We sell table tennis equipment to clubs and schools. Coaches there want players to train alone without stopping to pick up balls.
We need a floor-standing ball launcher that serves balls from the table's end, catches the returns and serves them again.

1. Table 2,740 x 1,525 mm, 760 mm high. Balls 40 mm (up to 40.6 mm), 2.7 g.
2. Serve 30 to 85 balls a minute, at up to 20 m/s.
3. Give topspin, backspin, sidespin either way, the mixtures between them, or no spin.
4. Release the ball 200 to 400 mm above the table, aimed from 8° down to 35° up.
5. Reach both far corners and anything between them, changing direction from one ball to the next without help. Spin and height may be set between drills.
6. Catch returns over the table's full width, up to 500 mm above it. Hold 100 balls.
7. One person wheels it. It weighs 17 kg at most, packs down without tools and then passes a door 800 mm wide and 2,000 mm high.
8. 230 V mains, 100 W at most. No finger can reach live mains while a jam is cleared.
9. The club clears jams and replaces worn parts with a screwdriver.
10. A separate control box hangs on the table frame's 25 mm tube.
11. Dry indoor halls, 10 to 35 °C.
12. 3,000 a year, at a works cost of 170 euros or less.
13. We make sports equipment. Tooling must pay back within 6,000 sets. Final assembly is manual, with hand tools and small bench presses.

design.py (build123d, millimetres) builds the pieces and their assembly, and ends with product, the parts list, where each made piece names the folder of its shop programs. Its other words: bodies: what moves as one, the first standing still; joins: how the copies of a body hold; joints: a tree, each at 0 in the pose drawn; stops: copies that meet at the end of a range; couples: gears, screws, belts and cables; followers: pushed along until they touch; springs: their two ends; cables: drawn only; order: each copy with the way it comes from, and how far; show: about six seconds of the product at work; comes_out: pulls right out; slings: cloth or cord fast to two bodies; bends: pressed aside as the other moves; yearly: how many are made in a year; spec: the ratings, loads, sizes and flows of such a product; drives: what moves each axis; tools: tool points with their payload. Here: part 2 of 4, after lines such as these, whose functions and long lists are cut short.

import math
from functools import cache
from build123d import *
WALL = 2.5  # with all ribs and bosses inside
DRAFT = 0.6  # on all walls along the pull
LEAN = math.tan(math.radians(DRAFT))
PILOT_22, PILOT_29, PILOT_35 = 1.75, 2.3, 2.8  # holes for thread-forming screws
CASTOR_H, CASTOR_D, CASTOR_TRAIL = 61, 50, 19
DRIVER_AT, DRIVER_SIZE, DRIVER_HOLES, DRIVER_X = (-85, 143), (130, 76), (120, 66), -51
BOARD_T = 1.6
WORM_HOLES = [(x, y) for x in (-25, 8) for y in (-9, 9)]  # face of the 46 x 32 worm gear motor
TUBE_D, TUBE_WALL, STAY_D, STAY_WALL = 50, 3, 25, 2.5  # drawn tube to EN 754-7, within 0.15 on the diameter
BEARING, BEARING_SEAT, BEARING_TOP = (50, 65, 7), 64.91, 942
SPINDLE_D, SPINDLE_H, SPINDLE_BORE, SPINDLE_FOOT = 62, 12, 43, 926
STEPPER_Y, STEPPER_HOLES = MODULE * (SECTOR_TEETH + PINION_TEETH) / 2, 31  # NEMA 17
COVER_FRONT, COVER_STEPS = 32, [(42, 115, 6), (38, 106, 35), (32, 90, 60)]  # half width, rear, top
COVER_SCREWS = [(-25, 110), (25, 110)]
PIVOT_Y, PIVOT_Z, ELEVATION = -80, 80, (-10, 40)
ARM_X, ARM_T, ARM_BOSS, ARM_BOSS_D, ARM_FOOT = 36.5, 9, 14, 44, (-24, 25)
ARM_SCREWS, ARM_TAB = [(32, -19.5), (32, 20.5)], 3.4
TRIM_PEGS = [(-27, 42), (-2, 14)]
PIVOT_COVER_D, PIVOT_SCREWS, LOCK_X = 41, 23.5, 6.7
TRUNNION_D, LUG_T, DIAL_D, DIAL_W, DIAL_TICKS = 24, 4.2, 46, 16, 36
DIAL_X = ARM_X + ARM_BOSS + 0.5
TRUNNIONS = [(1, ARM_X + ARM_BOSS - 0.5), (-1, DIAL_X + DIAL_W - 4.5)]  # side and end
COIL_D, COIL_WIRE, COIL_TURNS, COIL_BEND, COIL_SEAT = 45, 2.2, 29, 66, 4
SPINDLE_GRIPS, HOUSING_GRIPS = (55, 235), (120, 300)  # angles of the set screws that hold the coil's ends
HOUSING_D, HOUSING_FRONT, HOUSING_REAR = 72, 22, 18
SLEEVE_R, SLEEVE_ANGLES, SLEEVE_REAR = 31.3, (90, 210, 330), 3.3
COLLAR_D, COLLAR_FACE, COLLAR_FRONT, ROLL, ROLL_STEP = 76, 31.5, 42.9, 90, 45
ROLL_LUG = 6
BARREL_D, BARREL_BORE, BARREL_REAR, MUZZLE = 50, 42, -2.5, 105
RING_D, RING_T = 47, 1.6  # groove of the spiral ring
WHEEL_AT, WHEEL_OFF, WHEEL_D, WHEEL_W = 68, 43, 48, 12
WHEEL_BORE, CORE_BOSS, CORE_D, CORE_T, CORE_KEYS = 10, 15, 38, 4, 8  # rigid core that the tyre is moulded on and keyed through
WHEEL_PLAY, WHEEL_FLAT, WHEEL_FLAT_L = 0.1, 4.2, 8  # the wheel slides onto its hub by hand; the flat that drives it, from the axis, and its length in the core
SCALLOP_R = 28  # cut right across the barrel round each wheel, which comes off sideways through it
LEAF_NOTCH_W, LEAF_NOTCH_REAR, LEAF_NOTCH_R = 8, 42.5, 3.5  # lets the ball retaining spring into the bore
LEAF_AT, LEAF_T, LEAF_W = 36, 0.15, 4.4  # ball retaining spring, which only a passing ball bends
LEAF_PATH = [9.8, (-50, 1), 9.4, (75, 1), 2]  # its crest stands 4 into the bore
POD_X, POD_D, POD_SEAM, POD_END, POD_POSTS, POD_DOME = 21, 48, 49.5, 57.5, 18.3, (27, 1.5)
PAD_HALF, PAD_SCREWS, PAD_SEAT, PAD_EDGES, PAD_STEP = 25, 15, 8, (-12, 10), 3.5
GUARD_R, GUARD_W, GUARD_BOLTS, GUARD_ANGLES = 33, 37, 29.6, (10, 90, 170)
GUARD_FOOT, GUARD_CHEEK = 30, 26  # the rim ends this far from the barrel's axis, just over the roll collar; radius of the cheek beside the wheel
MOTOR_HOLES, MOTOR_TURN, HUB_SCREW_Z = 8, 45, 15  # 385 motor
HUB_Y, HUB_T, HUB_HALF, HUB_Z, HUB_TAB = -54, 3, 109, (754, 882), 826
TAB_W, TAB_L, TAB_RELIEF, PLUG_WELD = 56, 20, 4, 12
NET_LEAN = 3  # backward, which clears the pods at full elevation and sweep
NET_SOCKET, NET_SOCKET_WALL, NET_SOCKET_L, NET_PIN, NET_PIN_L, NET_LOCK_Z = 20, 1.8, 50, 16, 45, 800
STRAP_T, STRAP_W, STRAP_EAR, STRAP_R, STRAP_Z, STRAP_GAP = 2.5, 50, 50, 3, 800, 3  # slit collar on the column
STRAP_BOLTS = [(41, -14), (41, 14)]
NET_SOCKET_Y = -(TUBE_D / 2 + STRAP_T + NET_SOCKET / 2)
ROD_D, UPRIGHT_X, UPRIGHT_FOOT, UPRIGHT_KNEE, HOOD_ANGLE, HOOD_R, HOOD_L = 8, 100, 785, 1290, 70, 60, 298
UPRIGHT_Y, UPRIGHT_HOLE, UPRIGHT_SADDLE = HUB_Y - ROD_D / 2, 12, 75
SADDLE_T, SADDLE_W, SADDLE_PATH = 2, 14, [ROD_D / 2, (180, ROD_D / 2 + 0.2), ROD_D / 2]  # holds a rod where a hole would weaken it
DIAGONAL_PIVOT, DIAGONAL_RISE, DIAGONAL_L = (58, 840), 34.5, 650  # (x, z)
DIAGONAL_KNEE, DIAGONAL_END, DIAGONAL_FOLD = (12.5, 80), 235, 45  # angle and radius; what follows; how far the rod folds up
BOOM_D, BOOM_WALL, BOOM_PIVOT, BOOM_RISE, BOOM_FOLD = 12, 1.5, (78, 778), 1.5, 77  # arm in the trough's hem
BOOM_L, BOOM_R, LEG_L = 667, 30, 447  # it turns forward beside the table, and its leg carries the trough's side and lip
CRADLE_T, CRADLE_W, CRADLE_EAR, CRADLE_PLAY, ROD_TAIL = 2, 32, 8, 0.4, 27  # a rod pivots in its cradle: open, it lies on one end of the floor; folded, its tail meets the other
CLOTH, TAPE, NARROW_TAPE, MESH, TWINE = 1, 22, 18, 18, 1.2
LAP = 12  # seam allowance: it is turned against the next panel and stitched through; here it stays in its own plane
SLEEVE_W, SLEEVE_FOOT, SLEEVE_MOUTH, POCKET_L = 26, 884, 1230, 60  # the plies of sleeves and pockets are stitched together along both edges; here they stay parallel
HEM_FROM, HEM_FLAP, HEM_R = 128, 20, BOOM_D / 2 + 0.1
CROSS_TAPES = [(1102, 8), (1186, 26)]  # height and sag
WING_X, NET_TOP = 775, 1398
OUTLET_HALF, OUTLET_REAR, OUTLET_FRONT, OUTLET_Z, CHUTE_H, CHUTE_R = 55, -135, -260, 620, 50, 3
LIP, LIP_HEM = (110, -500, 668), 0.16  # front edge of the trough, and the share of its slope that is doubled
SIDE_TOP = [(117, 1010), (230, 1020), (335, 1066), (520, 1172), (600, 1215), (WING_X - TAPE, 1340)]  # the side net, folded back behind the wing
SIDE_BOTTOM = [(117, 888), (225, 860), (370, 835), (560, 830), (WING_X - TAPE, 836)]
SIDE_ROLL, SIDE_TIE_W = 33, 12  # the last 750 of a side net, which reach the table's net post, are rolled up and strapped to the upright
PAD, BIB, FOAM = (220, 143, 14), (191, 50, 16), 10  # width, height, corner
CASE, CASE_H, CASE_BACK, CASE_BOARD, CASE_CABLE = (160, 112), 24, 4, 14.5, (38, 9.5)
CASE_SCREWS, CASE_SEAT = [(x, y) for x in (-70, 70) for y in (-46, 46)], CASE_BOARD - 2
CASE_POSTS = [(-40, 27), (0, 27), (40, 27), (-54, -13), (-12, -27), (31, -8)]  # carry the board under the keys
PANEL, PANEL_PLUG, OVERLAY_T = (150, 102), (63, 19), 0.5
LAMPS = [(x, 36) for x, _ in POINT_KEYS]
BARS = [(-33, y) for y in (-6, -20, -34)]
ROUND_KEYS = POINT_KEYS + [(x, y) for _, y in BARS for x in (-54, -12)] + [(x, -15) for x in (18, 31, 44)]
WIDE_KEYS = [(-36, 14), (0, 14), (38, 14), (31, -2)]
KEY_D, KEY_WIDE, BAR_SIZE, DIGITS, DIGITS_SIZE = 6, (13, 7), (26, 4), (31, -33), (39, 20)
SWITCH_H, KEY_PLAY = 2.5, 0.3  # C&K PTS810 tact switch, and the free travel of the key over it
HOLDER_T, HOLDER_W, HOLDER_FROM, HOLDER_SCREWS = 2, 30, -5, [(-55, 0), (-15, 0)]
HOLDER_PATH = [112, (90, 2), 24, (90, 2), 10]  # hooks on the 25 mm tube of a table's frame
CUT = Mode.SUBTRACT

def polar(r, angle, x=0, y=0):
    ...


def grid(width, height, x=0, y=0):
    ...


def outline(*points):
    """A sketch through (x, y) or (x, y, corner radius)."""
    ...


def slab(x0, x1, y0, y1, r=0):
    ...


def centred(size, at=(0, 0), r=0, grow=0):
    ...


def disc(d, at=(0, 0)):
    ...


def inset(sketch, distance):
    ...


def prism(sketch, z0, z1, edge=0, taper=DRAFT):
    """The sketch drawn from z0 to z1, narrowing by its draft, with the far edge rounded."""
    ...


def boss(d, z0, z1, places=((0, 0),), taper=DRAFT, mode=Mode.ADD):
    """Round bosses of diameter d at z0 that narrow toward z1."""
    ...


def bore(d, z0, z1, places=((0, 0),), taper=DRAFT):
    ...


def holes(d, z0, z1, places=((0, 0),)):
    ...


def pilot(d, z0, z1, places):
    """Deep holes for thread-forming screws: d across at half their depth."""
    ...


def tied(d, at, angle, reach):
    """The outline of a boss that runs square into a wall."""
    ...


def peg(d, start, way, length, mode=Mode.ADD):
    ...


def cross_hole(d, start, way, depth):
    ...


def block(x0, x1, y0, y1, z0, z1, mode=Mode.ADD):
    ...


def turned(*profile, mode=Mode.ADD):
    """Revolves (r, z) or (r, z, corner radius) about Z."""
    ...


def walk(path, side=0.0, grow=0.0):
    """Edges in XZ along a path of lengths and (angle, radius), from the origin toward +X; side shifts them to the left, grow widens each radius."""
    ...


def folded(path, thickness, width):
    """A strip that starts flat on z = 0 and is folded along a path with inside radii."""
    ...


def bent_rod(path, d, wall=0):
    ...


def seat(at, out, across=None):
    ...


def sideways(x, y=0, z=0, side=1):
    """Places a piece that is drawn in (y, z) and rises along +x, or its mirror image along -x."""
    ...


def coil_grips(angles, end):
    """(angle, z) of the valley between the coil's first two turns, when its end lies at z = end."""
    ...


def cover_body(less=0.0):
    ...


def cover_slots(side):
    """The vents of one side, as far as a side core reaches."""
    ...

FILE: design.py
def make_drive_cover():
    with BuildPart() as cover:
        add(cover_body())
        add(cover_body(2), mode=CUT)
        add(cover_slots(1) + cover_slots(-1), mode=CUT)
        boss(6.8, COVER_STEPS[0][2] - 1.5, 0, COVER_SCREWS)
        holes(3.2, 0, COVER_STEPS[0][2], COVER_SCREWS)
    return cover.part


# ---- Yoke, drawn in (y, z) from the turret's axis and the plate's top

PIVOT = (PIVOT_Y, PIVOT_Z)


def leg_outline():
    return outline((ARM_FOOT[0], 0), (ARM_FOOT[1], 0), polar(ARM_BOSS_D / 2 - 1, 45, *PIVOT), polar(10, 200, *PIVOT))


def leg_room():
    return prism(inset(leg_outline(), WALL) - disc(ARM_BOSS_D - 0.4, PIVOT) - slab(-40, 40, 0, ARM_TAB), 0, ARM_T - WALL)


def yoke_arm(drilled):
    with BuildPart() as arm:
        add(prism(leg_outline(), 0, ARM_T, edge=1.5))
        boss(ARM_BOSS_D, 0, ARM_BOSS, [PIVOT])
        add(leg_room(), mode=CUT)
        add([prism(Pos(*at) * Rot(0, 0, 38) * centred((60, 1.7)) & inset(leg_outline(), 1.5), ARM_T - 2, 1) for at in ((-14, 23.5), (-38, 46))])
        bore(ARM_BOSS_D - 4.8, ARM_BOSS, 2, [PIVOT])
        boss(TRUNNION_D + 4.8, 1, ARM_BOSS, [PIVOT])
        bore(TRUNNION_D + 0.25, 0, ARM_BOSS, [PIVOT], taper=-DRAFT)
        for x, y in ARM_SCREWS:
            add(prism(slab(y - 4.4, y + 4.4, 0, ARM_TAB), 0, -9))
            if drilled:
                cross_hole(3.2, (y, -1, x - ARM_X), (0, 1, 0), ARM_TAB + 2)
        holes(3, ARM_T, ARM_T - WALL, TRIM_PEGS)
    return arm.part


def make_right_arm(drilled=True):
    y, z = PIVOT
    posts = grid(PIVOT_SCREWS, PIVOT_SCREWS, *PIVOT)
    with BuildPart() as arm:
        add(yoke_arm(drilled))
        add(prism(slab(y - 6.6, y + 6.6, z + 12.8, z + 23.5, 1.5), 0, ARM_BOSS))
        add(prism(slab(y - 4.2, y + 4.2, z + 14.6, z + 19.6), ARM_BOSS, 2), mode=CUT)  # holds the lock screw's nut
        add([prism(Pos(*PIVOT) * Rot(0, 0, angle) * slab(13.2, 20.6, -2.4, 2.4), 1, ARM_BOSS) for angle in range(45, 360, 90)])
        pilot(PILOT_22, ARM_BOSS, 2.5, posts)
        if drilled:
            cross_hole(5.2, (y, z + 25, LOCK_X), (0, -1, 0), 15)
    return arm.part


def stop_window(half, reach):
    """Between the two elevation stops."""
    first, last = (90 - angle for angle in ELEVATION)
    near = [polar(half, first + 90, *PIVOT), polar(half, last - 90, *PIVOT)]
    return outline(*near, polar(2 * reach, last, *near[1]), polar(2 * reach, first, *near[0])) & disc(2 * reach, PIVOT)


def make_left_arm(drilled=True):
    with BuildPart() as arm:
        add(yoke_arm(drilled))
        add(prism(stop_window(LUG_T / 2 + 2.4, 20.6), 0, ARM_BOSS))
        add(prism(stop_window(LUG_T / 2, 18.8), 0, ARM_BOSS, taper=-DRAFT), mode=CUT)
        bore(TRUNNION_D + 0.25, 0, ARM_BOSS, [PIVOT], taper=-DRAFT)
        mirror(about=Plane.YZ, mode=Mode.REPLACE)
    return arm.part


def make_right_trim():
    blade = outline((-17, 2, 3), (21, 2, 3), (-50, 77, 6.5))
    with BuildPart() as trim:
        extrude(blade, 0.8, dir=(0, 0, 1))
        add(prism(blade, 0.8, 2.8, taper=45))
        boss(2.9, 0, -WALL, TRIM_PEGS, taper=0)
    return trim.part


def make_left_trim():
    with BuildPart() as trim:
        add(make_right_trim())
        mirror(about=Plane.YZ, mode=Mode.REPLACE)
    return trim.part


def make_pivot_cover():
    with BuildPart() as cover:
        turned((0, 0), (PIVOT_COVER_D / 2, 0), (PIVOT_COVER_D / 2, 2.8, 0.8), (0, 2.8))
        holes(2.4, 0, 3, grid(PIVOT_SCREWS, PIVOT_SCREWS))
        holes(4.8, 1.4, 3, grid(PIVOT_SCREWS, PIVOT_SCREWS))
    return cover.part


def make_dial():
    floor = DIAL_W - 4.4
    with BuildPart() as dial:
        add(prism(disc(DIAL_D), 0, DIAL_W, edge=1.2))
        bore(DIAL_D - 4.6, 0, DIAL_W - 2.2)
        boss(TRUNNION_D + 4.8, DIAL_W - 2, 0)
        bore(TRUNNION_D + 0.7, 0, DIAL_W - 2.2)
        add([prism(centred((3.6, 3.8), (side * 11.4, 0)), DIAL_W - 2, 3) for side in (-1, 1)])  # keys in the trunnion's slots
        boss(11.5, DIAL_W - 2, floor - 0.1)
        holes(7.4, DIAL_W, floor + 1.9)
        holes(3.8, floor - 1, DIAL_W)
        add([prism(Rot(0, 0, 360 * k / DIAL_TICKS) * slab(DIAL_D / 2 - 0.8, DIAL_D / 2 + 1, -0.6, 0.6), DIAL_W, 2) for k in range(DIAL_TICKS)], mode=CUT)
    return dial.part


# ---- Head

def sleeve_screws(flip=1):
    return [polar(SLEEVE_R, flip * a) for a in SLEEVE_ANGLES]


def trunnion_core(side):
    """What the side core takes out of a trunnion."""
    with BuildPart() as core:
        boss(19, 35.4, 90, taper=-DRAFT)
        if side < 0:
            bore(7, 35, TRUNNIONS[1][1])
            boss(PILOT_35, 36.5, 70, taper=-0.15)
    return sideways(0, side=side) * core.part


def make_head_housing(drilled=True):
    """Z points to the rear and Y down."""
    r, shoulder, dial_end = HOUSING_D / 2, HOUSING_REAR - 12, TRUNNIONS[1][1]
    with BuildPart() as housing:
        turned((0, -HOUSING_FRONT), (r - HOUSING_FRONT * LEAN, -HOUSING_FRONT), (r, 0), (r - HOUSING_REAR * LEAN, HOUSING_REAR, 4), (0, HOUSING_REAR))
        for side, end in TRUNNIONS:
            peg(27, (0, 0, 0), (side, 0, 0), ARM_X - 0.2)
            peg(TRUNNION_D, (0, 0, 0), (side, 0, 0), end)
        add(prism(slab(-ARM_X - ARM_BOSS + 1, -28, -18.2, -11), 0, LUG_T / 2, taper=0))  # lug between the elevation stops
        add(prism(slab(-ARM_X - ARM_BOSS + 1, -28, -18.2, -11), 0, -LUG_T / 2, taper=0))
        add(prism(outline((-2.5, 1 - r), (2.5, 1 - r), (0, -r - 1.2)), 0, 0.5 - HOUSING_FRONT, taper=DRAFT))  # index of the spin scale
        add(prism(disc(HOUSING_D - 5), -HOUSING_FRONT, HOUSING_REAR - WALL, edge=1.5), mode=CUT)
        boss(52.6, HOUSING_REAR - 2, shoulder - WALL)
        bore(COIL_D + COIL_WIRE + 0.5, HOUSING_REAR, shoulder)
        holes(SPINDLE_BORE, shoulder - WALL, shoulder)
        add([prism(tied(7.8, at, -angle, 2.9), HOUSING_REAR - 2.4, -HOUSING_FRONT) for at, angle in zip(sleeve_screws(-1), SLEEVE_ANGLES)])
        add([prism(Rot(0, 0, -angle) * slab(25, 29.5, -2.6, 2.6), HOUSING_REAR - 2.4, shoulder - WALL) for angle in SLEEVE_ANGLES])
        for angle, z in coil_grips(HOUSING_GRIPS, shoulder):
            add(prism(Rot(0, 0, angle) * slab(25, r - 1.6, -3, 3), HOUSING_REAR - 2.4, z - 3))
            if drilled:
                cross_hole(3, (*polar(COIL_D / 2, angle), z), (*polar(1, angle), 0), 15)
        bore(5.2, HOUSING_REAR + 1, 4 - HOUSING_FRONT, sleeve_screws(-1))
        holes(2.4, -HOUSING_FRONT, 4 - HOUSING_FRONT, sleeve_screws(-1))
        add([trunnion_core(1), trunnion_core(-1)], mode=CUT)
        for z0, z1 in ((8, 13), (-13, -8)):
            block(-dial_end - 1, -DIAL_X - 2.5, -2, 2, z0, z1, CUT)
    return housing.part


def make_roll_sleeve(machined=True):
    flange, nose, detent = HOUSING_FRONT, COLLAR_FACE - 0.2, [(0, -SLEEVE_R)]
    with BuildPart() as sleeve:
        boss(55.4, flange, nose)
        boss(55.4, flange, SLEEVE_REAR)
        boss(HOUSING_D - 1, flange, flange + WALL, taper=0)
        boss(7.6, flange, nose, detent)
        add([prism(slab(side * SLEEVE_R - 4, side * SLEEVE_R + 4, -ROLL_LUG / 2 - 4, -ROLL_LUG / 2), flange + 1, nose - 0.5) for side in (-1, 1)])  # roll stops
        if machined:
            holes(BARREL_D + 0.14, SLEEVE_REAR, nose)
        else:
            bore(BARREL_D - 0.9, SLEEVE_REAR, nose, taper=-DRAFT)
        boss(5.2, flange + 1, flange + 5.7, sleeve_screws())
        holes(PILOT_22, flange, nose, sleeve_screws())
        holes(4 if machined else 3.3, flange, nose, detent)
    return sleeve.part


def make_roll_collar():
    r, rear, face = COLLAR_D / 2, HOUSING_FRONT + 0.5, COLLAR_FACE
    with BuildPart() as collar:
        turned((r - 1.9, rear), (r, rear), (r - 0.13, face + 2.5, 1.2), (34, face + 2.5), (34, face + 3.8, 0.6), (28.9, face + 3.8), (28.8, COLLAR_FRONT, 0.8), (25.12, COLLAR_FRONT), (25.12, COLLAR_FRONT - 2.8), (25.3, face), (r - 2, face))  # shut in between the sleeve and the motor brackets
        add(prism(slab(-2.4, 2.4, 20, 29.6), face, COLLAR_FRONT), mode=CUT)  # keyed by the head of the spring's screw
        add(prism(slab(-ROLL_LUG / 2, ROLL_LUG / 2, SLEEVE_R - 1.3, SLEEVE_R + 2.5), face + 0.5, face - 3.5))  # meets the roll stops
        bore(2.2, face, face + 0.9, [polar(SLEEVE_R, 270 + a) for a in range(-ROLL, ROLL + 1, ROLL_STEP)], taper=45)
        add([prism(Rot(0, 0, a) * slab(r - 0.6, r + 1, -0.6, 0.6), face + 2.5, rear + 1) for a in range(0, 360, ROLL_STEP)], mode=CUT)  # spin scale
    return collar.part


def barrel_profile():
    r, inner, groove = BARREL_D / 2, BARREL_BORE / 2, SLEEVE_REAR - 0.1
    outside = [(r - 0.6, BARREL_REAR), (r, BARREL_REAR + 0.6), (r, groove - RING_T - 0.1), (RING_D / 2, groove - RING_T - 0.1), (RING_D / 2, groove), (r, groove), (r, MUZZLE - 0.6), (r - 0.6, MUZZLE)]
    return outside, [(inner + 0.6, MUZZLE), (inner, MUZZLE - 0.6), (inner, BARREL_REAR + 1.5), (inner + 1.5, BARREL_REAR)]


def make_barrel():
    outside, inside = barrel_profile()
    with BuildPart() as barrel:
        turned(*outside, *inside)
        for side in (1, -1):
            cross_hole(2 * SCALLOP_R, (-BARREL_D, side * WHEEL_OFF, WHEEL_AT), (1, 0, 0), 2 * BARREL_D)
        extrude(Plane.XZ * slab(-LEAF_NOTCH_W / 2, LEAF_NOTCH_W / 2, LEAF_NOTCH_REAR, WHEEL_AT, LEAF_NOTCH_R), BARREL_D, dir=(0, 1, 0), mode=CUT)
        for z in (WHEEL_AT - PAD_SCREWS, WHEEL_AT + PAD_SCREWS):
            cross_hole(4, (-BARREL_D, 0, z), (1, 0, 0), 2 * BARREL_D)
        cross_hole(2.5, (0, 0, LEAF_AT), (0, 1, 0), BARREL_D)
    return barrel.part


def make_retaining_spring():
    with BuildPart() as leaf:
        folded(LEAF_PATH, LEAF_T, LEAF_W)
        holes(2.6, 0, LEAF_T, [(3, 0)])
    return leaf.part


def cap_screws():
    return [polar(POD_POSTS, a, 0, WHEEL_OFF) for a in range(0, 360, 90)]


def guard_screws():
    return [polar(GUARD_BOLTS, a, 0, WHEEL_OFF) for a in GUARD_ANGLES]


def motor_screws():
    return [polar(MOTOR_HOLES, MOTOR_TURN + a, 0, WHEEL_OFF) for a in (0, 180)]


def saddle(r):
    return Solid.make_cylinder(r, 120, Plane((-60, 0, -POD_X), z_dir=(1, 0, 0)))


def pad_room(grow=0.0):
    """The hollow under the screw pad and under the lower plate that joins it to the pod."""
    half, top = PAD_HALF - 2.3 + grow, PAD_SEAT + 1.7 + grow
    with BuildPart() as room:
        add(prism(slab(-half, half, PAD_EDGES[0] + 2.3 - grow, 31 + grow) - disc(POD_D - 1 - 2 * grow, (0, WHEEL_OFF)), 0, top))
        add(prism(slab(-PAD_HALF - 1, PAD_HALF + 1, PAD_EDGES[1] - 2.3 + grow, WHEEL_OFF), top + 1, top - PAD_STEP, taper=DRAFT), mode=CUT)
    return room.part


LEAD_ANGLE, LEAD_NOTCH = -35, 3.8  # the motor's lead is laid into a notch under the cap
LEAD_Z = POD_SEAM - LEAD_NOTCH / 2


def make_motor_bracket():
    """X runs to the rear, Y from the barrel's axis to the wheel's, Z outward from the wheel."""
    motor, pads, top, post = [(0, WHEEL_OFF)], [(-PAD_SCREWS, 0), (PAD_SCREWS, 0)], PAD_SEAT + 4, POD_END - 3
    with BuildSketch() as plate:
        with Locations(*motor):
            Circle(GUARD_R)
            Rectangle(2 * GUARD_R, 2 * GUARD_R, align=(Align.CENTER, Align.MAX), mode=CUT)
    with BuildPart() as bracket:
        extrude(plate.sketch, WALL)
        add(prism(slab(-PAD_HALF, PAD_HALF, *PAD_EDGES), 0, top, edge=1.5))
        add(prism(slab(-PAD_HALF, PAD_HALF, 0, WHEEL_OFF + 2), 0, top - PAD_STEP, edge=1))
        boss(POD_D + 1, WALL, POD_SEAM, motor)
        add(pad_room(), mode=CUT)
        boss(11.5, top - 2, 0, pads)
        add(saddle(BARREL_D / 2), mode=CUT)
        bore(7.5, top, PAD_SEAT, pads)
        holes(4.3, 0, top, pads)
        bore(POD_D - 3.7, POD_SEAM, WALL, motor)
        add([prism(tied(7.6, at, angle, 4.6), WALL, POD_SEAM) for at, angle in zip(cap_screws(), range(0, 360, 90))])
        boss(6.4, POD_SEAM, post, cap_screws())
        bore(4.7, 0, post - 11, cap_screws())
        pilot(PILOT_22, post, post - 9.5, cap_screws())
        add(prism(Pos(*motor[0]) * Rot(0, 0, LEAD_ANGLE) * slab(20, 26, -LEAD_NOTCH / 2, LEAD_NOTCH / 2), POD_SEAM - LEAD_NOTCH, POD_SEAM, taper=-DRAFT), mode=CUT)
        holes(10.1, 0, WALL, motor)
        holes(2.8, 0, WALL, motor_screws())
        holes(2.4, 0, WALL, guard_screws())
    return bracket.part


def dome(top):
    """A shallow dome on the pod's axis, whose rim lies at top."""
    d, rise = POD_DOME
    radius = (d * d / 4 + rise * rise) / (2 * rise)
    with BuildPart() as part:
        with BuildSketch(Plane.XZ):
            with BuildLine():
                Polyline((0, top + rise), (0, top - 1), (d / 2, top - 1), (d / 2, top))
                RadiusArc((d / 2, top), (0, top + rise), -radius)
            make_face()
        revolve(axis=Axis.Z)
    return Pos(0, WHEEL_OFF) * part.part


def make_motor_cap():
    with BuildPart() as cap:
        add(prism(disc(POD_D, (0, WHEEL_OFF)), POD_SEAM, POD_END, edge=1.2))
        add(dome(POD_END))
        bore(POD_D - 4.6, POD_SEAM, POD_END - 3, [(0, WHEEL_OFF)])
        add(dome(POD_END - 3), mode=CUT)
        holes(2.4, POD_END - 3, POD_END, cap_screws())
        holes(4.6, POD_END - 1.6, POD_END, cap_screws())
        holes(3.5, POD_END - 3, POD_END + POD_DOME[1], [polar(9.5, a, 0, WHEEL_OFF) for a in range(0, 360, 90)])
    return cap.part


def guard_mouth():
    """All that lies on the open side of the guard."""
    return prism(slab(-60, 60, -60, GUARD_FOOT), 0, GUARD_W + 20, taper=-DRAFT)


def make_wheel_guard():
    wheel = [(0, WHEEL_OFF)]
    with BuildPart() as guard:
        add(prism(disc(2 * GUARD_R, (0, WHEEL_OFF)), 0, GUARD_W, edge=1))
        bore(2 * GUARD_R - 4, 0, GUARD_W - 2, wheel)
        add([prism(Pos(0, WHEEL_OFF) * Rot(0, 0, a) * slab(GUARD_R - 0.9, GUARD_R + 1, -0.8, 0.8), GUARD_W, 2) for a in range(26, 160, 16) if a != 90], mode=CUT)
        add([prism(tied(5.4, at, angle, 2.4), GUARD_W - 1, 0) for at, angle in zip(guard_screws(), GUARD_ANGLES)])
        bore(2.9, GUARD_W, 9.5, guard_screws())
        pilot(PILOT_22, 0, 8, guard_screws())
        add(guard_mouth(), mode=CUT)
        boss(2 * GUARD_CHEEK, GUARD_W - 2, GUARD_W, wheel)  # this cheek reaches down into the barrel's scallop
    return guard.part


HUB_END, SPIGOT_R = POD_X - 2.5, (WHEEL_BORE - WHEEL_PLAY) / 2
HUB_FLAT, HUB_FLAT_END = WHEEL_FLAT - WHEEL_PLAY, WHEEL_W / 2 - 1
HUB_PROFILE = [(SPIGOT_R - 0.4, -5.7), (SPIGOT_R, -5.3), (SPIGOT_R, WHEEL_W / 2), (10, WHEEL_W / 2), (10, 8), (5.5, 8), (5.5, HUB_END - 0.4), (5.1, HUB_END)]


def make_wheel_hub():
    with BuildPart() as hub:
        turned((0, -5.7), *HUB_PROFILE, (0, HUB_END))
        block(HUB_FLAT, WHEEL_BORE, -SPIGOT_R, SPIGOT_R, -WHEEL_W / 2, HUB_FLAT_END, CUT)
        holes(2.32, HUB_END, HUB_END - 8.5)
        holes(2.2, HUB_END, HUB_END - 9.3)
        holes(3, -5.7, 1.3)
        holes(2.5, -5.7, 3.3)
        cross_hole(3, (6, 0, HUB_SCREW_Z), (-1, 0, 0), 6)
    return hub.part


def make_wheel_core():
    with BuildPart() as core:
        for side in (1, -1):
            boss(CORE_BOSS, 0, side * WHEEL_W / 2)
            boss(CORE_D, 0, side * CORE_T / 2, taper=0)
        holes(WHEEL_BORE, -WHEEL_W / 2, WHEEL_W / 2)
        block(WHEEL_FLAT, WHEEL_BORE / 2 + 0.5, -WHEEL_BORE / 3, WHEEL_BORE / 3, -WHEEL_FLAT_L / 2, WHEEL_FLAT_L / 2)  # in the middle, so that the wheel goes on either way round
        holes(5, -CORE_T / 2, CORE_T / 2, [polar(14, 360 * k / CORE_KEYS) for k in range(CORE_KEYS)])
    return core.part


def wheel_body():
    r, half = WHEEL_D / 2, WHEEL_W / 2
    face = [(WHEEL_BORE / 2, half), (10, half), (11, half - 1), (r - 4, half - 1), (r - 3, half), (r, half, 1.2)]
    with BuildPart() as wheel:
        turned(*face, *[(x, -z, *rest) for x, z, *rest in face[::-1]])
    return wheel.part


def make_wheel():
    with BuildPart() as tyre:
        add(wheel_body())
        add(make_wheel_core(), mode=CUT)
    return tyre.part


WASHER_PROFILE = [(9, 0), (9, 1.5), (8.5, 2), (6, 2), (5.5, 2.5)]


def make_wheel_washer():
    with BuildPart() as washer:
        turned((1.6, 0), *WASHER_PROFILE, (1.6, 2.5))
    return washer.part


# ---- Net frame

NET_PIVOT = Pos(0, HUB_Y + 2 * HUB_T, HUB_TAB - HUB_T)  # middle of the bend in the hub's tab
NET = NET_PIVOT * Rot(-NET_LEAN, 0, 0) * NET_PIVOT.inverse()  # the net is drawn upright, and leans back by this


def rod_pivot(d, at, rise, side):
    """A wing rod's pivot behind the hub: X along the rod, Z toward the table."""
    x, z = polar(1, rise)
    return seat((side * at[0], HUB_Y + HUB_T + CRADLE_T + (d + CRADLE_PLAY) / 2, at[1]), (0, -1, 0), (side * x, 0, z))


def path_end(path):
    """The frame at the end of a path: X along it, Z to the inside of its bends."""
    last = walk(path)[-1]
    return seat(last @ 1, (last % 1).cross(Vector(0, 1, 0)), last % 1)


# Diameter, wall, path, and the screw hole's place and turn
UPRIGHT = (ROD_D, 0, [UPRIGHT_KNEE - UPRIGHT_FOOT, (HOOD_ANGLE, HOOD_R), HOOD_L], UPRIGHT_HOLE, 0)
DIAGONAL = (ROD_D, 0, [ROD_TAIL + DIAGONAL_L, DIAGONAL_KNEE, DIAGONAL_END], ROD_TAIL, 90)
BOOM = (BOOM_D, BOOM_WALL, [ROD_TAIL + BOOM_L, (90, BOOM_R), LEG_L], ROD_TAIL, 0)
SIDES = (1, -1)
UPRIGHTS = [seat((side * UPRIGHT_X, UPRIGHT_Y, UPRIGHT_FOOT), (0, -1, 0), (0, 0, 1)) for side in SIDES]
DIAGONAL_PIVOTS = [rod_pivot(ROD_D, DIAGONAL_PIVOT, DIAGONAL_RISE, side) for side in SIDES]
BOOM_PIVOTS = [rod_pivot(BOOM_D, BOOM_PIVOT, BOOM_RISE, side) for side in SIDES]
DIAGONALS = [pivot * Pos(-ROD_TAIL, 0, 0) * Rot(-90 * side, 0, 0) for pivot, side in zip(DIAGONAL_PIVOTS, SIDES)]
BOOMS = [pivot * Pos(-ROD_TAIL, 0, 0) for pivot in BOOM_PIVOTS]


def net_rod(d, wall, path, screw, turn):
    with BuildPart() as rod:
        bent_rod(path, d, wall)
        across_ = Vector(0, *polar(1, 90 - turn))
        cross_hole(4.2, Vector(screw, 0, 0) - across_ * d, across_, 2 * d)
    return rod.part


def make_upright_rod():
    return net_rod(*UPRIGHT)


def make_diagonal_rod():
    return net_rod(*DIAGONAL)


def make_trough_arm():
    return net_rod(*BOOM)


def hub_holes():
    """(x, height above the tab) of the pivots."""
    return [(pivot.position.X, pivot.position.Z - HUB_TAB) for pivot in DIAGONAL_PIVOTS + BOOM_PIVOTS]


HUB_TAPS = [(side * UPRIGHT_X, UPRIGHT_FOOT + UPRIGHT_HOLE - HUB_TAB) for side in SIDES]


def hub_outline(tab_top):
    low, high, gap = HUB_Z[0] - HUB_TAB, HUB_Z[1] - HUB_TAB, TAB_W / 2 + TAB_RELIEF
    half = [(HUB_HALF, low, 5), (HUB_HALF, high, 5), (gap, high, 3), (gap, -8, 1.5), (TAB_W / 2, -8, 1.5), (TAB_W / 2, tab_top, 0)]
    return outline(*half, *[(-x, y, r) for x, y, r in half[::-1]])


HUB = NET * seat((0, HUB_Y, HUB_TAB), (0, 1, 0), (-1, 0, 0))
TAB_PATH = [(90 - NET_LEAN, HUB_T), TAB_L]


def plug_weld():
    """Start and way of the hole in the tab through which the pin is welded, so that no bead lies on the socket."""
    top, foot = ((HUB.inverse() * Pos(0, NET_SOCKET_Y, HUB_TAB + z)).position for z in (HUB_T, 0))
    return top, (foot - top).normalized()


def make_net_hub():
    with BuildPart() as hub:
        extrude(hub_outline(-HUB_T), HUB_T)
        with BuildPart(mode=Mode.PRIVATE) as tab:
            folded([1, *TAB_PATH], HUB_T, TAB_W)
        add(Pos(0, -HUB_T - 1, 0) * Rot(0, 0, 90) * tab.part)
        holes(4.5, 0, HUB_T, hub_holes())
        holes(4, 0, HUB_T, HUB_TAPS)
        cross_hole(PLUG_WELD, *plug_weld(), HUB_T)
    return hub.part


def make_rod_saddle():
    with BuildPart() as saddle_:
        folded(SADDLE_PATH, SADDLE_T, SADDLE_W)
    return saddle_.part


def cradle_path(d, fold):
    """Cheek, floor and cheek of the cradle in which a rod of diameter d folds through an angle."""
    half, r = math.radians(fold / 2), (d + CRADLE_PLAY) / 2
    cheek = CRADLE_EAR + (d / 2 + CRADLE_W / 2 * math.sin(half)) / math.cos(half) - r
    return [cheek, (180, r), cheek]


DIAGONAL_CRADLE, BOOM_CRADLE = cradle_path(ROD_D, DIAGONAL_FOLD), cradle_path(BOOM_D, BOOM_FOLD)


def cradle(path):
    with BuildPart() as part:
        folded(path, CRADLE_T, CRADLE_W)
        holes(4.2, 0, 2 * (CRADLE_T + path[1][1]), [(CRADLE_EAR, 0)])
    return part.part


def make_rod_cradle():
    return cradle(DIAGONAL_CRADLE)


def make_arm_cradle():
    return cradle(BOOM_CRADLE)


def make_net_pin():
    with BuildPart() as pin:
        extrude(centred((NET_PIN, NET_PIN), r=1), NET_PIN_L)
        cross_hole(4, (NET_PIN, 0, NET_LOCK_Z - HUB_TAB + NET_PIN_L), (-1, 0, 0), 2 * NET_PIN)
    return pin.part


def make_net_socket():
    with BuildPart() as socket:
        extrude(centred((NET_SOCKET, NET_SOCKET), r=2.5), NET_SOCKET_L)
        extrude(centred((NET_SOCKET, NET_SOCKET), r=2.5 - NET_SOCKET_WALL, grow=-NET_SOCKET_WALL), NET_SOCKET_L, mode=CUT)
        cross_hole(5, (NET_SOCKET, 0, NET_LOCK_Z - HUB_TAB + NET_SOCKET_L), (-1, 0, 0), NET_SOCKET)
    return socket.part


def strap_path():
    between = TUBE_D / 2 + STRAP_T + STRAP_R
    turn = math.acos((STRAP_GAP / 2 + STRAP_T + STRAP_R) / between)
    ear, angle = STRAP_EAR - between * math.sin(turn), math.degrees(turn)
    return [ear, (angle, STRAP_R), (-180 - 2 * angle, TUBE_D / 2), (angle, STRAP_R), ear]


def make_column_strap():
    with BuildPart() as strap:
        folded(strap_path(), STRAP_T, STRAP_W)
        holes(5.5, -STRAP_GAP - STRAP_T, STRAP_T, [(STRAP_EAR - y, z) for y, z in STRAP_BOLTS])
    return strap.part


# ---- Cloth. A flat panel is given by its corners in the right half of the net; turned over, it serves on the left.

BACK_Y = UPRIGHT_Y + ROD_D / 2 + 1.5 * CLOTH  # middle of the netting, behind the uprights' sleeves
SIDE_Y = BOOM_PIVOTS[0].position.Y + BOOM_D / 2 + 1.5 * CLOTH  # middle of a side net at its binding, behind the folding rods
ROLL_Y = SIDE_Y + SIDE_ROLL / 2


def wing(x, z, y=BACK_Y):
    return Vector(x, y, z)


def behind(x, z, further=0):
    """A place on a side net, which runs from its binding to its roll."""
    return Vector(x, ROLL_Y + (SIDE_Y - ROLL_Y) * (x - UPRIGHT_X) / (WING_X - TAPE - UPRIGHT_X) + further, z)


def hem_plane(start, end, toward, off):
    """The plane that runs from a rod, off from its axis, down to a point: origin beside the rod's start, X down the cloth, Z to the balls' side."""
    along = (end - start).normalized()
    down = (toward - start) - along * (toward - start).dot(along)
    up = along.cross(down).normalized()
    up *= math.copysign(1, up.Z)
    share = off / down.length
    normal = up * math.sqrt(1 - share * share) + down.normalized() * share
    return Plane(start + normal * off, x_dir=down - normal * off, z_dir=normal)


def on_line(start, along, plane):
    """Where a line meets a plane."""
    return start + along * ((plane.origin - start).dot(plane.z_dir) / along.dot(plane.z_dir))


def mirrored(point):
    return Vector(-point.X, point.Y, point.Z)


def across(*points):
    """The corners of a panel that crosses the middle."""
    return [*points, *[mirrored(p) for p in points[::-1]]]


def panel_plane(points):
    normal = (points[1] - points[0]).cross(points[2] - points[0]).normalized()
    return Plane(points[0] - normal * CLOTH / 2, x_dir=points[1] - points[0], z_dir=normal)


def hung(points):
    return NET * Location(panel_plane(points))


def both_sides(points):
    return [hung(points), hung([mirrored(p) for p in points])]


def pattern(points):
    plane = panel_plane(points)
    return [tuple(plane.to_local_coords(p))[:2] for p in points]


def cloth(points):
    with BuildPart() as panel:
        extrude(outline(*pattern(points)), CLOTH, dir=(0, 0, 1))
    return panel.part


def cloth_strip(path, width):
    with BuildPart() as strip:
        folded(path, CLOTH, width)
    return strip.part

def clipped(polygon, axis, limit, way):
    """What lies of a polygon on one side of a line."""
    kept = []
    for p, q in zip(polygon, polygon[1:] + polygon[:1]):
        a, b = way * (p[axis] - limit), way * (q[axis] - limit)
        if a >= 0:
            kept.append(p)
        if a * b < 0:
            kept.append(tuple(u + (v - u) * a / (a - b) for u, v in zip(p, q)))
    return kept


def netting(points):
    """Square mesh with a cord round its edge."""
    border = outline(*pattern(points)).face()
    field = [tuple(edge @ 0)[:2] for edge in inset(border, TWINE).face().outer_wire().order_edges()]
    box, cells = border.bounding_box(), []
    for i in range(math.ceil(box.size.X / MESH)):
        x = box.min.X + i * MESH + 2 * TWINE
        column = clipped(clipped(field, 0, x if i else x - MESH, 1), 0, x + MESH - TWINE, -1)
        for j in range(math.ceil(box.size.Y / MESH)):
            y = box.min.Y + j * MESH + 2 * TWINE
            cell = clipped(clipped(column, 1, y if j else y - MESH, 1), 1, y + MESH - TWINE, -1)
            if abs(sum(p[0] * q[1] - p[1] * q[0] for p, q in zip(cell, cell[1:] + cell[:1]))) > 2 * MESH:
                cells.append(Wire.make_polygon(cell))
    return Solid.extrude(Face(border.outer_wire(), cells), (0, 0, CLOTH))


def raised(points, by):
    return [p + Vector(0, 0, by) for p in points]


def sunk(points, by):
    """A trough panel, moved toward the trough's outside."""
    normal = panel_plane(points).z_dir
    return [p - normal * math.copysign(by, normal.Z) for p in points]


def lapped(points, *edges):
    """The corners of a panel with a mitred seam allowance on these edges, counted from the first corner."""
    middle, corners = sum(points, Vector()) / len(points), []
    for k, (p, q) in enumerate(zip(points, points[1:] + points[:1])):
        along = (q - p).normalized()
        out = ((p - middle) - along * (p - middle).dot(along)).normalized()
        corners += [p, p + (out + along * 2.2) * LAP, q + (out - along * 2.2) * LAP] if k in edges else [p]
    return corners


def lip_hem(*corners):
    """The doubled band along the front edge of a trough panel; corners: (lip, outlet) at each end."""
    return raised([corners[0][0], corners[1][0], *[lip + (outlet - lip) * LIP_HEM for lip, outlet in corners[::-1]]], CLOTH)


def cross_tape(z, sag):
    y, x = UPRIGHT_Y + (ROD_D + CLOTH) / 2, UPRIGHT_X - SLEEVE_W / 2
    return [Vector(side * x, y, z - sag * (not side) - drop) for drop, sides in ((0, (-1, 0, 1)), (NARROW_TAPE, (1, 0, -1))) for side in sides]


def side_tape(edge, width):
    return [behind(x, z, CLOTH) for x, z in edge + [(x, z + width) for x, z in edge[::-1]]]


HOOD_KNEE = wing(UPRIGHT_X, UPRIGHT_KNEE + (HOOD_R + BACK_Y - UPRIGHT_Y) * math.tan(math.radians(HOOD_ANGLE / 2)))
HOOD_FRONT = (UPRIGHTS[0] * path_end(UPRIGHT[2])).position.Y - BACK_Y + UPRIGHT_Y
HOOD_TIP = Vector(UPRIGHT_X, HOOD_FRONT, HOOD_KNEE.Z + (BACK_Y - HOOD_FRONT) / math.tan(math.radians(HOOD_ANGLE)))
WING_TIP = wing(WING_X, NET_TOP)
TAPE_TIP = on_line(HOOD_TIP + Vector(SLEEVE_W / 2, 0, 0), Vector(0, 0, 1), Plane(HOOD_TIP, z_dir=(HOOD_KNEE - HOOD_TIP).cross(WING_TIP - HOOD_TIP)))
OUTLET_BACK, OUTLET_FORE = (Vector(OUTLET_HALF, y, OUTLET_Z) for y in (OUTLET_REAR, OUTLET_FRONT))
HEM_START, HEM_END, LEG_START, LEG_END = ((BOOM_PIVOTS[0] * Pos(x, 0, z)).position for x, z in ((HEM_FROM - BOOM_PIVOT[0], 0), (BOOM_L, 0), (BOOM_L + BOOM_R, BOOM_R), (BOOM_L + BOOM_R, BOOM_R + LEG_L - 3.8)))
GUTTER_SINK, END_SINK = 0.75 * CLOTH, 0.9 * CLOTH  # the panels with the allowances lie under their neighbours
APRON_PLANE = hem_plane(HEM_START, HEM_END, OUTLET_BACK, HEM_R + 1.5 * CLOTH)
GUTTER_PLANE = hem_plane(LEG_START, LEG_END, OUTLET_BACK, HEM_R + 1.5 * CLOTH + GUTTER_SINK)
APRON_IN, GUTTER_OUT = (plane.from_local_coords((HEM_FLAP - LAP, 0, 0)) for plane in (APRON_PLANE, GUTTER_PLANE))
APRON_OUT = on_line(APRON_IN, HEM_END - HEM_START, GUTTER_PLANE)
LIP_IN, LIP_OUT = Vector(LIP), GUTTER_OUT + LEG_END - LEG_START
WING_FOOT = [wing(p.X, p.Z + 1.2 * CLOTH) for p in (APRON_IN, APRON_OUT)]

WING_NET = [WING_TIP, wing(WING_X, LEG_START.Z + BOOM_D), *WING_FOOT[::-1], wing(HUB_HALF + 1, WING_FOOT[0].Z), wing(HUB_HALF + 1, SLEEVE_FOOT), HOOD_KNEE]
HOOD_NET = [HOOD_KNEE, HOOD_TIP, TAPE_TIP, WING_TIP]
MIDDLE_NET = across(HOOD_KNEE, wing(UPRIGHT_X, CROSS_TAPES[0][0] - NARROW_TAPE))
ROOF_NET = across(HOOD_KNEE, HOOD_TIP)
SIDE_NET = [behind(x, z) for x, z in [(SIDE_TOP[0][0] - 3, SIDE_TOP[0][1]), (SIDE_TOP[0][0] - 3, SIDE_BOTTOM[0][1]), *SIDE_BOTTOM[1:], (WING_X, SIDE_BOTTOM[-1][1]), (WING_X, NET_TOP - TAPE), *SIDE_TOP[:0:-1]]]
ROOF_TAPE = across(*[Vector(TAPE_TIP.X, HOOD_FRONT, HOOD_TIP.Z - drop) for drop in (0, NARROW_TAPE)])
HOOD_TAPE = [TAPE_TIP, *[wing(WING_X, NET_TOP - drop, BACK_Y - CLOTH / 2) for drop in (0, TAPE)], *raised([TAPE_TIP], -NARROW_TAPE)]
WINDOW_TAPE, CROSS_TAPE = (cross_tape(*tape) for tape in CROSS_TAPES)
UPPER_SIDE_TAPE, LOWER_SIDE_TAPE = side_tape(SIDE_TOP, -NARROW_TAPE), side_tape(SIDE_BOTTOM, NARROW_TAPE)
TROUGH_BACK = lapped(sunk(across(APRON_IN + (OUTLET_BACK - APRON_IN).normalized() * (LAP + 3), OUTLET_BACK), END_SINK), 0, 1, 2)
TROUGH_APRON = [APRON_IN, APRON_OUT, OUTLET_BACK]
TROUGH_GUTTER = lapped(sunk([OUTLET_FORE, OUTLET_BACK, APRON_OUT + (OUTLET_BACK - APRON_OUT) * 0.08, APRON_OUT, GUTTER_OUT, LIP_OUT], GUTTER_SINK), 0, 1, 5)
TROUGH_CHIN = [LIP_IN, LIP_OUT, OUTLET_FORE]
TROUGH_FRONT = lapped(sunk(across(LIP_IN, OUTLET_FORE), END_SINK), 0, 1, 2)
FRONT_HEM = sunk(lip_hem((mirrored(LIP_IN), mirrored(OUTLET_FORE)), (LIP_IN, OUTLET_FORE)), END_SINK)
CHIN_HEM = lip_hem((LIP_IN, OUTLET_FORE), (LIP_OUT, OUTLET_FORE))


def hem_path():
    """A flap, a tube round the arm, and a return that lies on the flap and is stitched to it."""
    r, turn = HEM_R + CLOTH / 2, math.radians(75)
    drop = (r * (1 + math.cos(turn)) - 1.02 * CLOTH - 1.5 * CLOTH * (1 - math.cos(turn))) / math.sin(turn)
    return [HEM_FLAP, (255, HEM_R), drop, (-75, CLOTH), HEM_FLAP - (r + 1.5 * CLOTH) * math.sin(turn) - drop * math.cos(turn)]


EASE = ROD_D / 2  # inside radius where cloth folds over a rod's end
POCKET_R = (DIAGONAL_PIVOTS[0].position.Y + ROD_D / 2 - BACK_Y - 1.5 * CLOTH) / 2
UPRIGHT_SLEEVE = ([UPRIGHT_KNEE - SLEEVE_FOOT, (HOOD_ANGLE, HOOD_R + EASE), HOOD_L, (180, EASE), HOOD_L, (-HOOD_ANGLE, HOOD_R - EASE - CLOTH), UPRIGHT_KNEE - SLEEVE_MOUTH], SLEEVE_W)
CORNER_POCKET = ([POCKET_L, (180, POCKET_R), POCKET_L], SLEEVE_W)
ARM_HEM, LEG_HEM = (hem_path(), (APRON_OUT - APRON_IN).length), (hem_path(), (LEG_END - LEG_START).length)
TIP_STRAP = ([2 * TAPE, (180, HEM_R + CLOTH), 2 * TAPE], BOOM_D)  # closes the leg's hem, which then can't slide back
EDGE_BINDING = ([TAPE, (180, (SIDE_Y - BACK_Y + CLOTH) / 2), TAPE], 560)
CHUTE_SIDES = 2 * (OUTLET_HALF - CHUTE_R) - CLOTH, OUTLET_REAR - OUTLET_FRONT - 2 * CHUTE_R + CLOTH
CHUTE = ([(CHUTE_SIDES[0] + LAP) / 2, (90, CHUTE_R), CHUTE_SIDES[1], (90, CHUTE_R), CHUTE_SIDES[0], (90, CHUTE_R), CHUTE_SIDES[1] + 1.02 * CLOTH, (90, CHUTE_R), (CHUTE_SIDES[0] + LAP) / 2], CHUTE_H)


def make_wing_net():
    return netting(WING_NET)


def make_hood_net():
    return netting(HOOD_NET)


def make_middle_net():
    return netting(MIDDLE_NET)


def make_roof_net():
    return netting(ROOF_NET)


def make_side_net():
    top, foot = (panel_plane(SIDE_NET).to_local_coords(behind(UPRIGHT_X, edge[0][1])) for edge in (SIDE_TOP, SIDE_BOTTOM))
    with BuildPart() as net:
        add(netting(SIDE_NET))
        peg(SIDE_ROLL, top, foot - top, (foot - top).length)
        cross_hole(SIDE_ROLL - 16, top, foot - top, (foot - top).length)
    return net.part


def make_roof_tape():
    return cloth(ROOF_TAPE)


def make_hood_tape():
    return cloth(HOOD_TAPE)


def make_window_tape():
    return cloth(WINDOW_TAPE)


def make_cross_tape():
    return cloth(CROSS_TAPE)


def make_upper_side_tape():
    return cloth(UPPER_SIDE_TAPE)


def make_lower_side_tape():
    return cloth(LOWER_SIDE_TAPE)


def make_trough_back():
    return cloth(TROUGH_BACK)


def make_trough_apron():
    return cloth(TROUGH_APRON)


def make_trough_gutter():
    return cloth(TROUGH_GUTTER)


def make_trough_chin():
    return cloth(TROUGH_CHIN)


def make_trough_front():
    return cloth(TROUGH_FRONT)


def make_front_hem():
    return cloth(FRONT_HEM)


def make_chin_hem():
    return cloth(CHIN_HEM)


def make_upright_sleeve():
    return cloth_strip(*UPRIGHT_SLEEVE)


def make_corner_pocket():
    return cloth_strip(*CORNER_POCKET)


def make_arm_hem():
    return cloth_strip(*ARM_HEM)


def make_leg_hem():
    return cloth_strip(*LEG_HEM)


def make_tip_strap():
    return cloth_strip(*TIP_STRAP)


def make_edge_binding():
    return cloth_strip(*EDGE_BINDING)


def make_chute():
    return cloth_strip(*CHUTE)


def pad_outline(size, less=0.0):
    return centred(size[:2], r=size[2] - less, grow=-less)


def pad_filling(size):
    """The shape that the cover is stretched over."""
    return prism(pad_outline(size, CLOTH), 0, FOAM, edge=6, taper=0)


def pad_cover(size):
    with BuildPart() as cover:
        add(prism(pad_outline(size), 0, FOAM + CLOTH, edge=6 + CLOTH, taper=0))
        add(pad_filling(size), mode=CUT)
    return cover.part


def pad_layer(size, less, thickness):
    with BuildPart() as layer:
        extrude(pad_outline(size, less), thickness)
    return layer.part


def make_pad_cover():
    return pad_cover(PAD)


def make_pad_foam():
    return pad_layer(PAD, 3, FOAM)


def make_pad_back():
    return pad_layer(PAD, 0, CLOTH)


def make_bib_cover():
    return pad_cover(BIB)


def make_bib_foam():
    return pad_layer(BIB, 3, FOAM)


def make_bib_back():
    return pad_layer(BIB, 0, CLOTH)


# ---- Control box and boards

def face_openings(play):
    keys = [disc(KEY_D + play, at) for at in ROUND_KEYS] + [centred(KEY_WIDE, at, 2, play / 2) for at in WIDE_KEYS]
    return keys + [disc(3, at) for at in LAMPS] + [centred(BAR_SIZE, at, 1) for at in BARS] + [centred(DIGITS_SIZE, DIGITS, 1)]


def case_cable():
    return (CASE[0] / 2 + 1, *CASE_CABLE), (-1, 0, 0)


def make_control_case(drilled=True):
    inner, board = CASE_H - WALL, CASE_BOARD + BOARD_T
    with BuildPart() as case:
        add(prism(centred(CASE, r=5), CASE_BACK, CASE_H, edge=1.5))
        add(prism(centred(CASE, r=5 - WALL, grow=-WALL), CASE_BACK, inner), mode=CUT)
        extrude(Pos(0, 0, CASE_H) * centred(PANEL, r=2, grow=0.2), -OVERLAY_T, mode=CUT)
        add([prism(opening, inner, CASE_H, taper=0) for opening in face_openings(0.6)], mode=CUT)
        boss(6.4, inner, board, CASE_SCREWS)
        holes(PILOT_29, board, inner + 1, CASE_SCREWS)
        if drilled:
            cross_hole(8, *case_cable(), 5)
    return case.part


def make_case_back():
    with BuildPart() as back:
        add(prism(centred(CASE, r=5), CASE_BACK, 0, edge=1.5))
        add(prism(centred(CASE, r=5 - WALL, grow=-WALL), CASE_BACK, WALL, taper=0), mode=CUT)
        boss(9.4, WALL, CASE_BOARD, CASE_SCREWS)
        bore(6.1, 0, CASE_SEAT, CASE_SCREWS)
        holes(3.2, 0, CASE_BOARD, CASE_SCREWS)
        boss(3, WALL, CASE_BOARD, CASE_POSTS)
        boss(6.2, WALL, 9, HOLDER_SCREWS)
        holes(PILOT_29, 0, 9, HOLDER_SCREWS)
    return back.part


def make_overlay():
    with BuildPart() as overlay:
        extrude(centred(PANEL, r=2), OVERLAY_T)
        add([prism(opening, 0, OVERLAY_T, taper=0) for opening in face_openings(0.6)], mode=CUT)
    return overlay.part


def make_keypad():
    """The mat's top is z = 0; its feet stand on the board, and each key's stub stands clear over a switch."""
    gap = CASE_H - WALL - CASE_BOARD - BOARD_T
    with BuildPart() as keypad:
        extrude(outline((-62, 32, 2), (-62, -40, 2), (-4, -40, 2), (-4, -21, 2), (62, -21, 2), (62, 32, 2)), 1, dir=(0, 0, -1))
        add([prism(centred(BAR_SIZE, at, 1), -1, 0, taper=0) for at in BARS], mode=CUT)
        add([prism(key, 0, WALL + 1.4, edge=0.6) for key in [disc(KEY_D, at) for at in ROUND_KEYS] + [centred(KEY_WIDE, at, 2) for at in WIDE_KEYS]])
        boss(2.6, -1, SWITCH_H + KEY_PLAY - gap, ROUND_KEYS + WIDE_KEYS)
        boss(3, -1, -gap, [(-58, 15), (58, 15), (58, -16), (3, -16), (-18, 14), (19, 14)])
    return keypad.part


def make_case_hook():
    with BuildPart() as hook:
        folded(HOLDER_PATH, HOLDER_T, HOLDER_W)
        holes(3.2, 0, HOLDER_T, [(HOLDER_FROM - x, y) for x, y in HOLDER_SCREWS])
    return hook.part


def bare_board(size, screws):
    with BuildPart() as board:
        extrude(centred(size), BOARD_T)
        holes(3.2, 0, BOARD_T, screws)
    return board.part


def make_driver_board():
    return bare_board(DRIVER_SIZE, grid(*DRIVER_HOLES))


def make_panel_board():
    return bare_board(PANEL, CASE_SCREWS)


# ---- Bought parts

PAN_HEADS = {2.2: (4.2, 1.8), 2.9: (5.5, 2.4), 3.5: (6.6, 2.9), 2.5: (5, 2.1), 3: (5.6, 2.4), 4: (8, 3.1)}
CAP_HEADS = {5: (8.5, 4)}  # head and key
CHEESE_HEADS = {2.5: (4.5, 1.8, 0.6), 4: (7, 2.6, 1.2), 5: (8.5, 3.3, 1.2)}  # head, its height and slot
NUT_H = 4.7  # M5


def hexagon(across_flats, z0, z1, mode=Mode.ADD):
    with BuildSketch(Plane.XY.offset(z0)) as shape:
        RegularPolygon(across_flats / 2, 6, major_radius=False)
    extrude(shape.sketch, z1 - z0, mode=mode)


def shank(d, length, point=False):
    return [(0, -length), (0.2 * d, -length), (d / 2, 0.8 * d - length), (d / 2, 0)] if point else [(0, -length), (0.38 * d, -length), (d / 2, 0.12 * d - length), (d / 2, 0)]


@cache
def pan_screw(d, length):
    """ISO 7045, or a thread-forming screw in the sizes 2.2, 2.9 and 3.5."""
    head, high = PAN_HEADS[d]
    with BuildPart() as screw:
        turned(*shank(d, length, d in (2.2, 2.9, 3.5)), (head / 2, 0), (head / 2, high, 0.55 * high), (0, high))
        for turn in (0, 90):
            add(Rot(0, 0, turn) * prism(centred((0.55 * head, 0.2 * d)), 0.35 * high, high, taper=0), mode=CUT)
    return screw.part


@cache
def cap_screw(d, length):
    head, key = CAP_HEADS[d]
    with BuildPart() as screw:
        turned(*shank(d, length), (head / 2, 0), (head / 2, d, 0.1 * d), (0, d))
        hexagon(key, 0.45 * d, d, CUT)
    return screw.part


@cache
def cheese_screw(d, length):
    """ISO 1207."""
    head, high, slot = CHEESE_HEADS[d]
    with BuildPart() as screw:
        turned(*shank(d, length), (head / 2, 0), (head / 2, high, 0.1 * d), (0, high))
        block(-head, head, -slot / 2, slot / 2, 0.55 * high, high, CUT)
    return screw.part


def set_screw(d, length):
    with BuildPart() as screw:
        turned(*shank(d, length), (0, 0))
        hexagon(d / 2, -0.4 * d, 0, CUT)
    return screw.part


def cone_screw(length):
    """ISO 7434 M3."""
    with BuildPart() as screw:
        turned((0, -length), (0.3, -length), (1.5, 1.2 - length), (1.5, 0), (0, 0))
        block(-2, 2, -0.2, 0.2, -1, 0, CUT)
    return screw.part


@cache
def nut():
    with BuildPart() as part:
        hexagon(8, 0, NUT_H)
        holes(5, 0, NUT_H)
    return part.part


@cache
def lock_nut():
    with BuildPart() as part:
        hexagon(7, 0, 3.2)
        turned((0, 3.2), (3.3, 3.2), (2.8, 5), (0, 5))
        holes(4, 0, 5)
    return part.part


def ring(*profile):
    with BuildPart() as part:
        turned(*profile)
    return part.part


def sleeve(inner, outer, z0, z1):
    return ring((inner / 2, z0), (outer / 2, z0), (outer / 2, z1), (inner / 2, z1))


def grommet(d):
    r = d / 2
    return ring((r - 1.5, -WALL - 1.5), (r + 1.5, -WALL - 1.5, 1), (r + 1.5, -WALL), (r, -WALL), (r, 0), (r + 1.5, 0), (r + 1.5, 1.5, 1), (r - 1.5, 1.5))


def cable_tie(d):
    """Drawn tight round a cable along Z, its head toward +X."""
    r = d / 2
    with BuildPart() as tie:
        block(r, r + 3.6, -r - 3, 2 - r, -2.35, 2.35)
        block(r, r + 3.6, -r - 1.5, 0.5 - r, -1.55, 1.55, CUT)
        boss(d + 2, -1.25, 1.25, taper=0)
        block(0, r + 3.6, -r - 1, -r, -1.25, 1.25)  # the tail, cut flush
        holes(d, -2.35, 2.35)
    return tie.part


def grooved_pin(d, length):
    """The grooves swell its far half."""
    return ring((0, 0), (d / 2, 0, 0.3), (d / 2, length / 2), (d / 2 + 0.04, 0.65 * length), (d / 2 + 0.04, length, 0.3), (0, length))


def earth_lug():
    with BuildPart() as lug:
        extrude(disc(8) + slab(0, 7, -1.4, 1.4), 0.75)
        peg(4.3, (6.8, 0, 1.65), (1, 0, 0), 10.2)
        holes(4.3, 0, 0.75)
    return lug.part


def knob(d, high, flutes, thread, length, hub=0):
    with BuildPart() as part:
        turned(*shank(thread, length), *([(thread, 0), (thread, hub)] if hub else []), (d / 2, hub, 0.8), (d / 2, high, 1), (0, high))
        holes(0.12 * d, 0, high, [polar(0.535 * d, 360 * k / flutes) for k in range(flutes)])
    return part.part


def castor_stem():
    with BuildPart() as stem:
        turned((0, -25.5), (4, -25.5), (4, 0), (5, 0), (5, 14), (4, 15), (0, 15))
        hexagon(16, -3, 0)
    return stem.part


def castor_hood():
    axle = CASTOR_D / 2 - CASTOR_H
    with BuildPart() as hood:
        with BuildSketch(Plane.XZ):
            with Locations((CASTOR_TRAIL, axle)):
                Circle(CASTOR_D / 2 + 3)
                Rectangle(150, 150, rotation=35, align=(Align.CENTER, Align.MAX), mode=CUT)
        extrude(amount=23.5, both=True)
        fillet(hood.edges().filter_by(GeomType.CIRCLE), 1.5)
        boss(18, -3.2, -28.2, taper=0)
        block(CASTOR_TRAIL + 13, CASTOR_TRAIL + 26, -12, 12, axle + 19.25, axle + 22.75)  # brake lever
        peg(30, (CASTOR_TRAIL, -7.5, axle), (0, 1, 0), 15)
        for side in (-1, 1):
            cross_hole(CASTOR_D + 2, (CASTOR_TRAIL, side * 7.5, axle), (0, side, 0), 16.5)
        peg(6, (CASTOR_TRAIL, -20, axle), (0, 1, 0), 40)
        holes(8.2, 0, -25.7)
    return hood.part


def castor_wheel():
    return ring((3.1, 7.8), (CASTOR_D / 2, 7.8, 2.5), (CASTOR_D / 2, 24, 2.5), (18, 24), (18, 22.5), (6, 22.5), (6, 24), (0, 24), (0, 20.1), (3.1, 20.1))


def worm_motor():
    with BuildPart() as motor:
        extrude(slab(-31.5, 14.5, -16, 16, 3), -25)
        peg(24.4, (-31.5, 0, -12.5), (-1, 0, 0), 31)
        peg(9.8, (-62.5, 0, -12.5), (-1, 0, 0), 2.4)
        for y in (-8, 8):
            block(-70.5, -62.5, y - 0.25, y + 0.25, -13.9, -11.1)
        boss(10, 0, 0.8, taper=0)
        holes(6.1, 1, -25)
        holes(3, 0, -5, WORM_HOLES)
    return motor.part


def d_shaft(d, start, end, flat):
    with BuildPart() as shaft:
        turned((0, start), (d / 2, start), (d / 2, end - 0.3), (d / 2 - 0.3, end), (0, end))
        if flat:
            block(-d, d, d / 2 - 0.5, d, end - flat, end, CUT)
    return shaft.part


def wheel_motor():
    with BuildPart() as motor:
        turned((0, -40.3), (5, -40.3), (5, -37.8), (13.35, -37.8), (13.35, -32.3), (13.85, -32.3), (13.85, 0, 0.9), (5, 0), (5, 2), (1.17, 2), (1.17, -3), (0, -3))
        for side in (-1, 1):
            block(side * 9 - 0.2, side * 9 + 0.2, -1.4, 1.4, -42.8, -37.8)
        holes(2.5, 0, -3, [(-MOTOR_HOLES, 0), (MOTOR_HOLES, 0)])
    return motor.part


def stepper():
    with BuildPart() as motor:
        for z0, z1, corner in ((-8, 0, 4.5), (-31, -8, 6), (-40, -31, 4.5)):
            with BuildSketch(Plane.XY.offset(z0)):
                Rectangle(42.3, 42.3)
                chamfer(vertices(), corner)
            extrude(amount=z1 - z0)
        boss(22, 0, 2, taper=0)
        block(-6, 6, -28, -21, -38, -31)  # plug of its lead
        holes(5.2, 2, -7)
        holes(3, 0, -4.5, grid(STEPPER_HOLES, STEPPER_HOLES))
    return motor.part


def bearing_ring(inner, outer):
    return ring((inner / 2, 0, 0.3), (outer / 2, 0, 0.3), (outer / 2, BEARING[2], 0.3), (inner / 2, BEARING[2], 0.3))


def plunger():
    with BuildPart() as body:
        turned((0, -9), (1.7, -9), (2, -8.7), (2, -0.3), (1.7, 0), (1.3, 0), (1.3, -5.5), (0, -5.5))
        block(-3, 3, -0.3, 0.3, -9, -8.3, CUT)
    return body.part
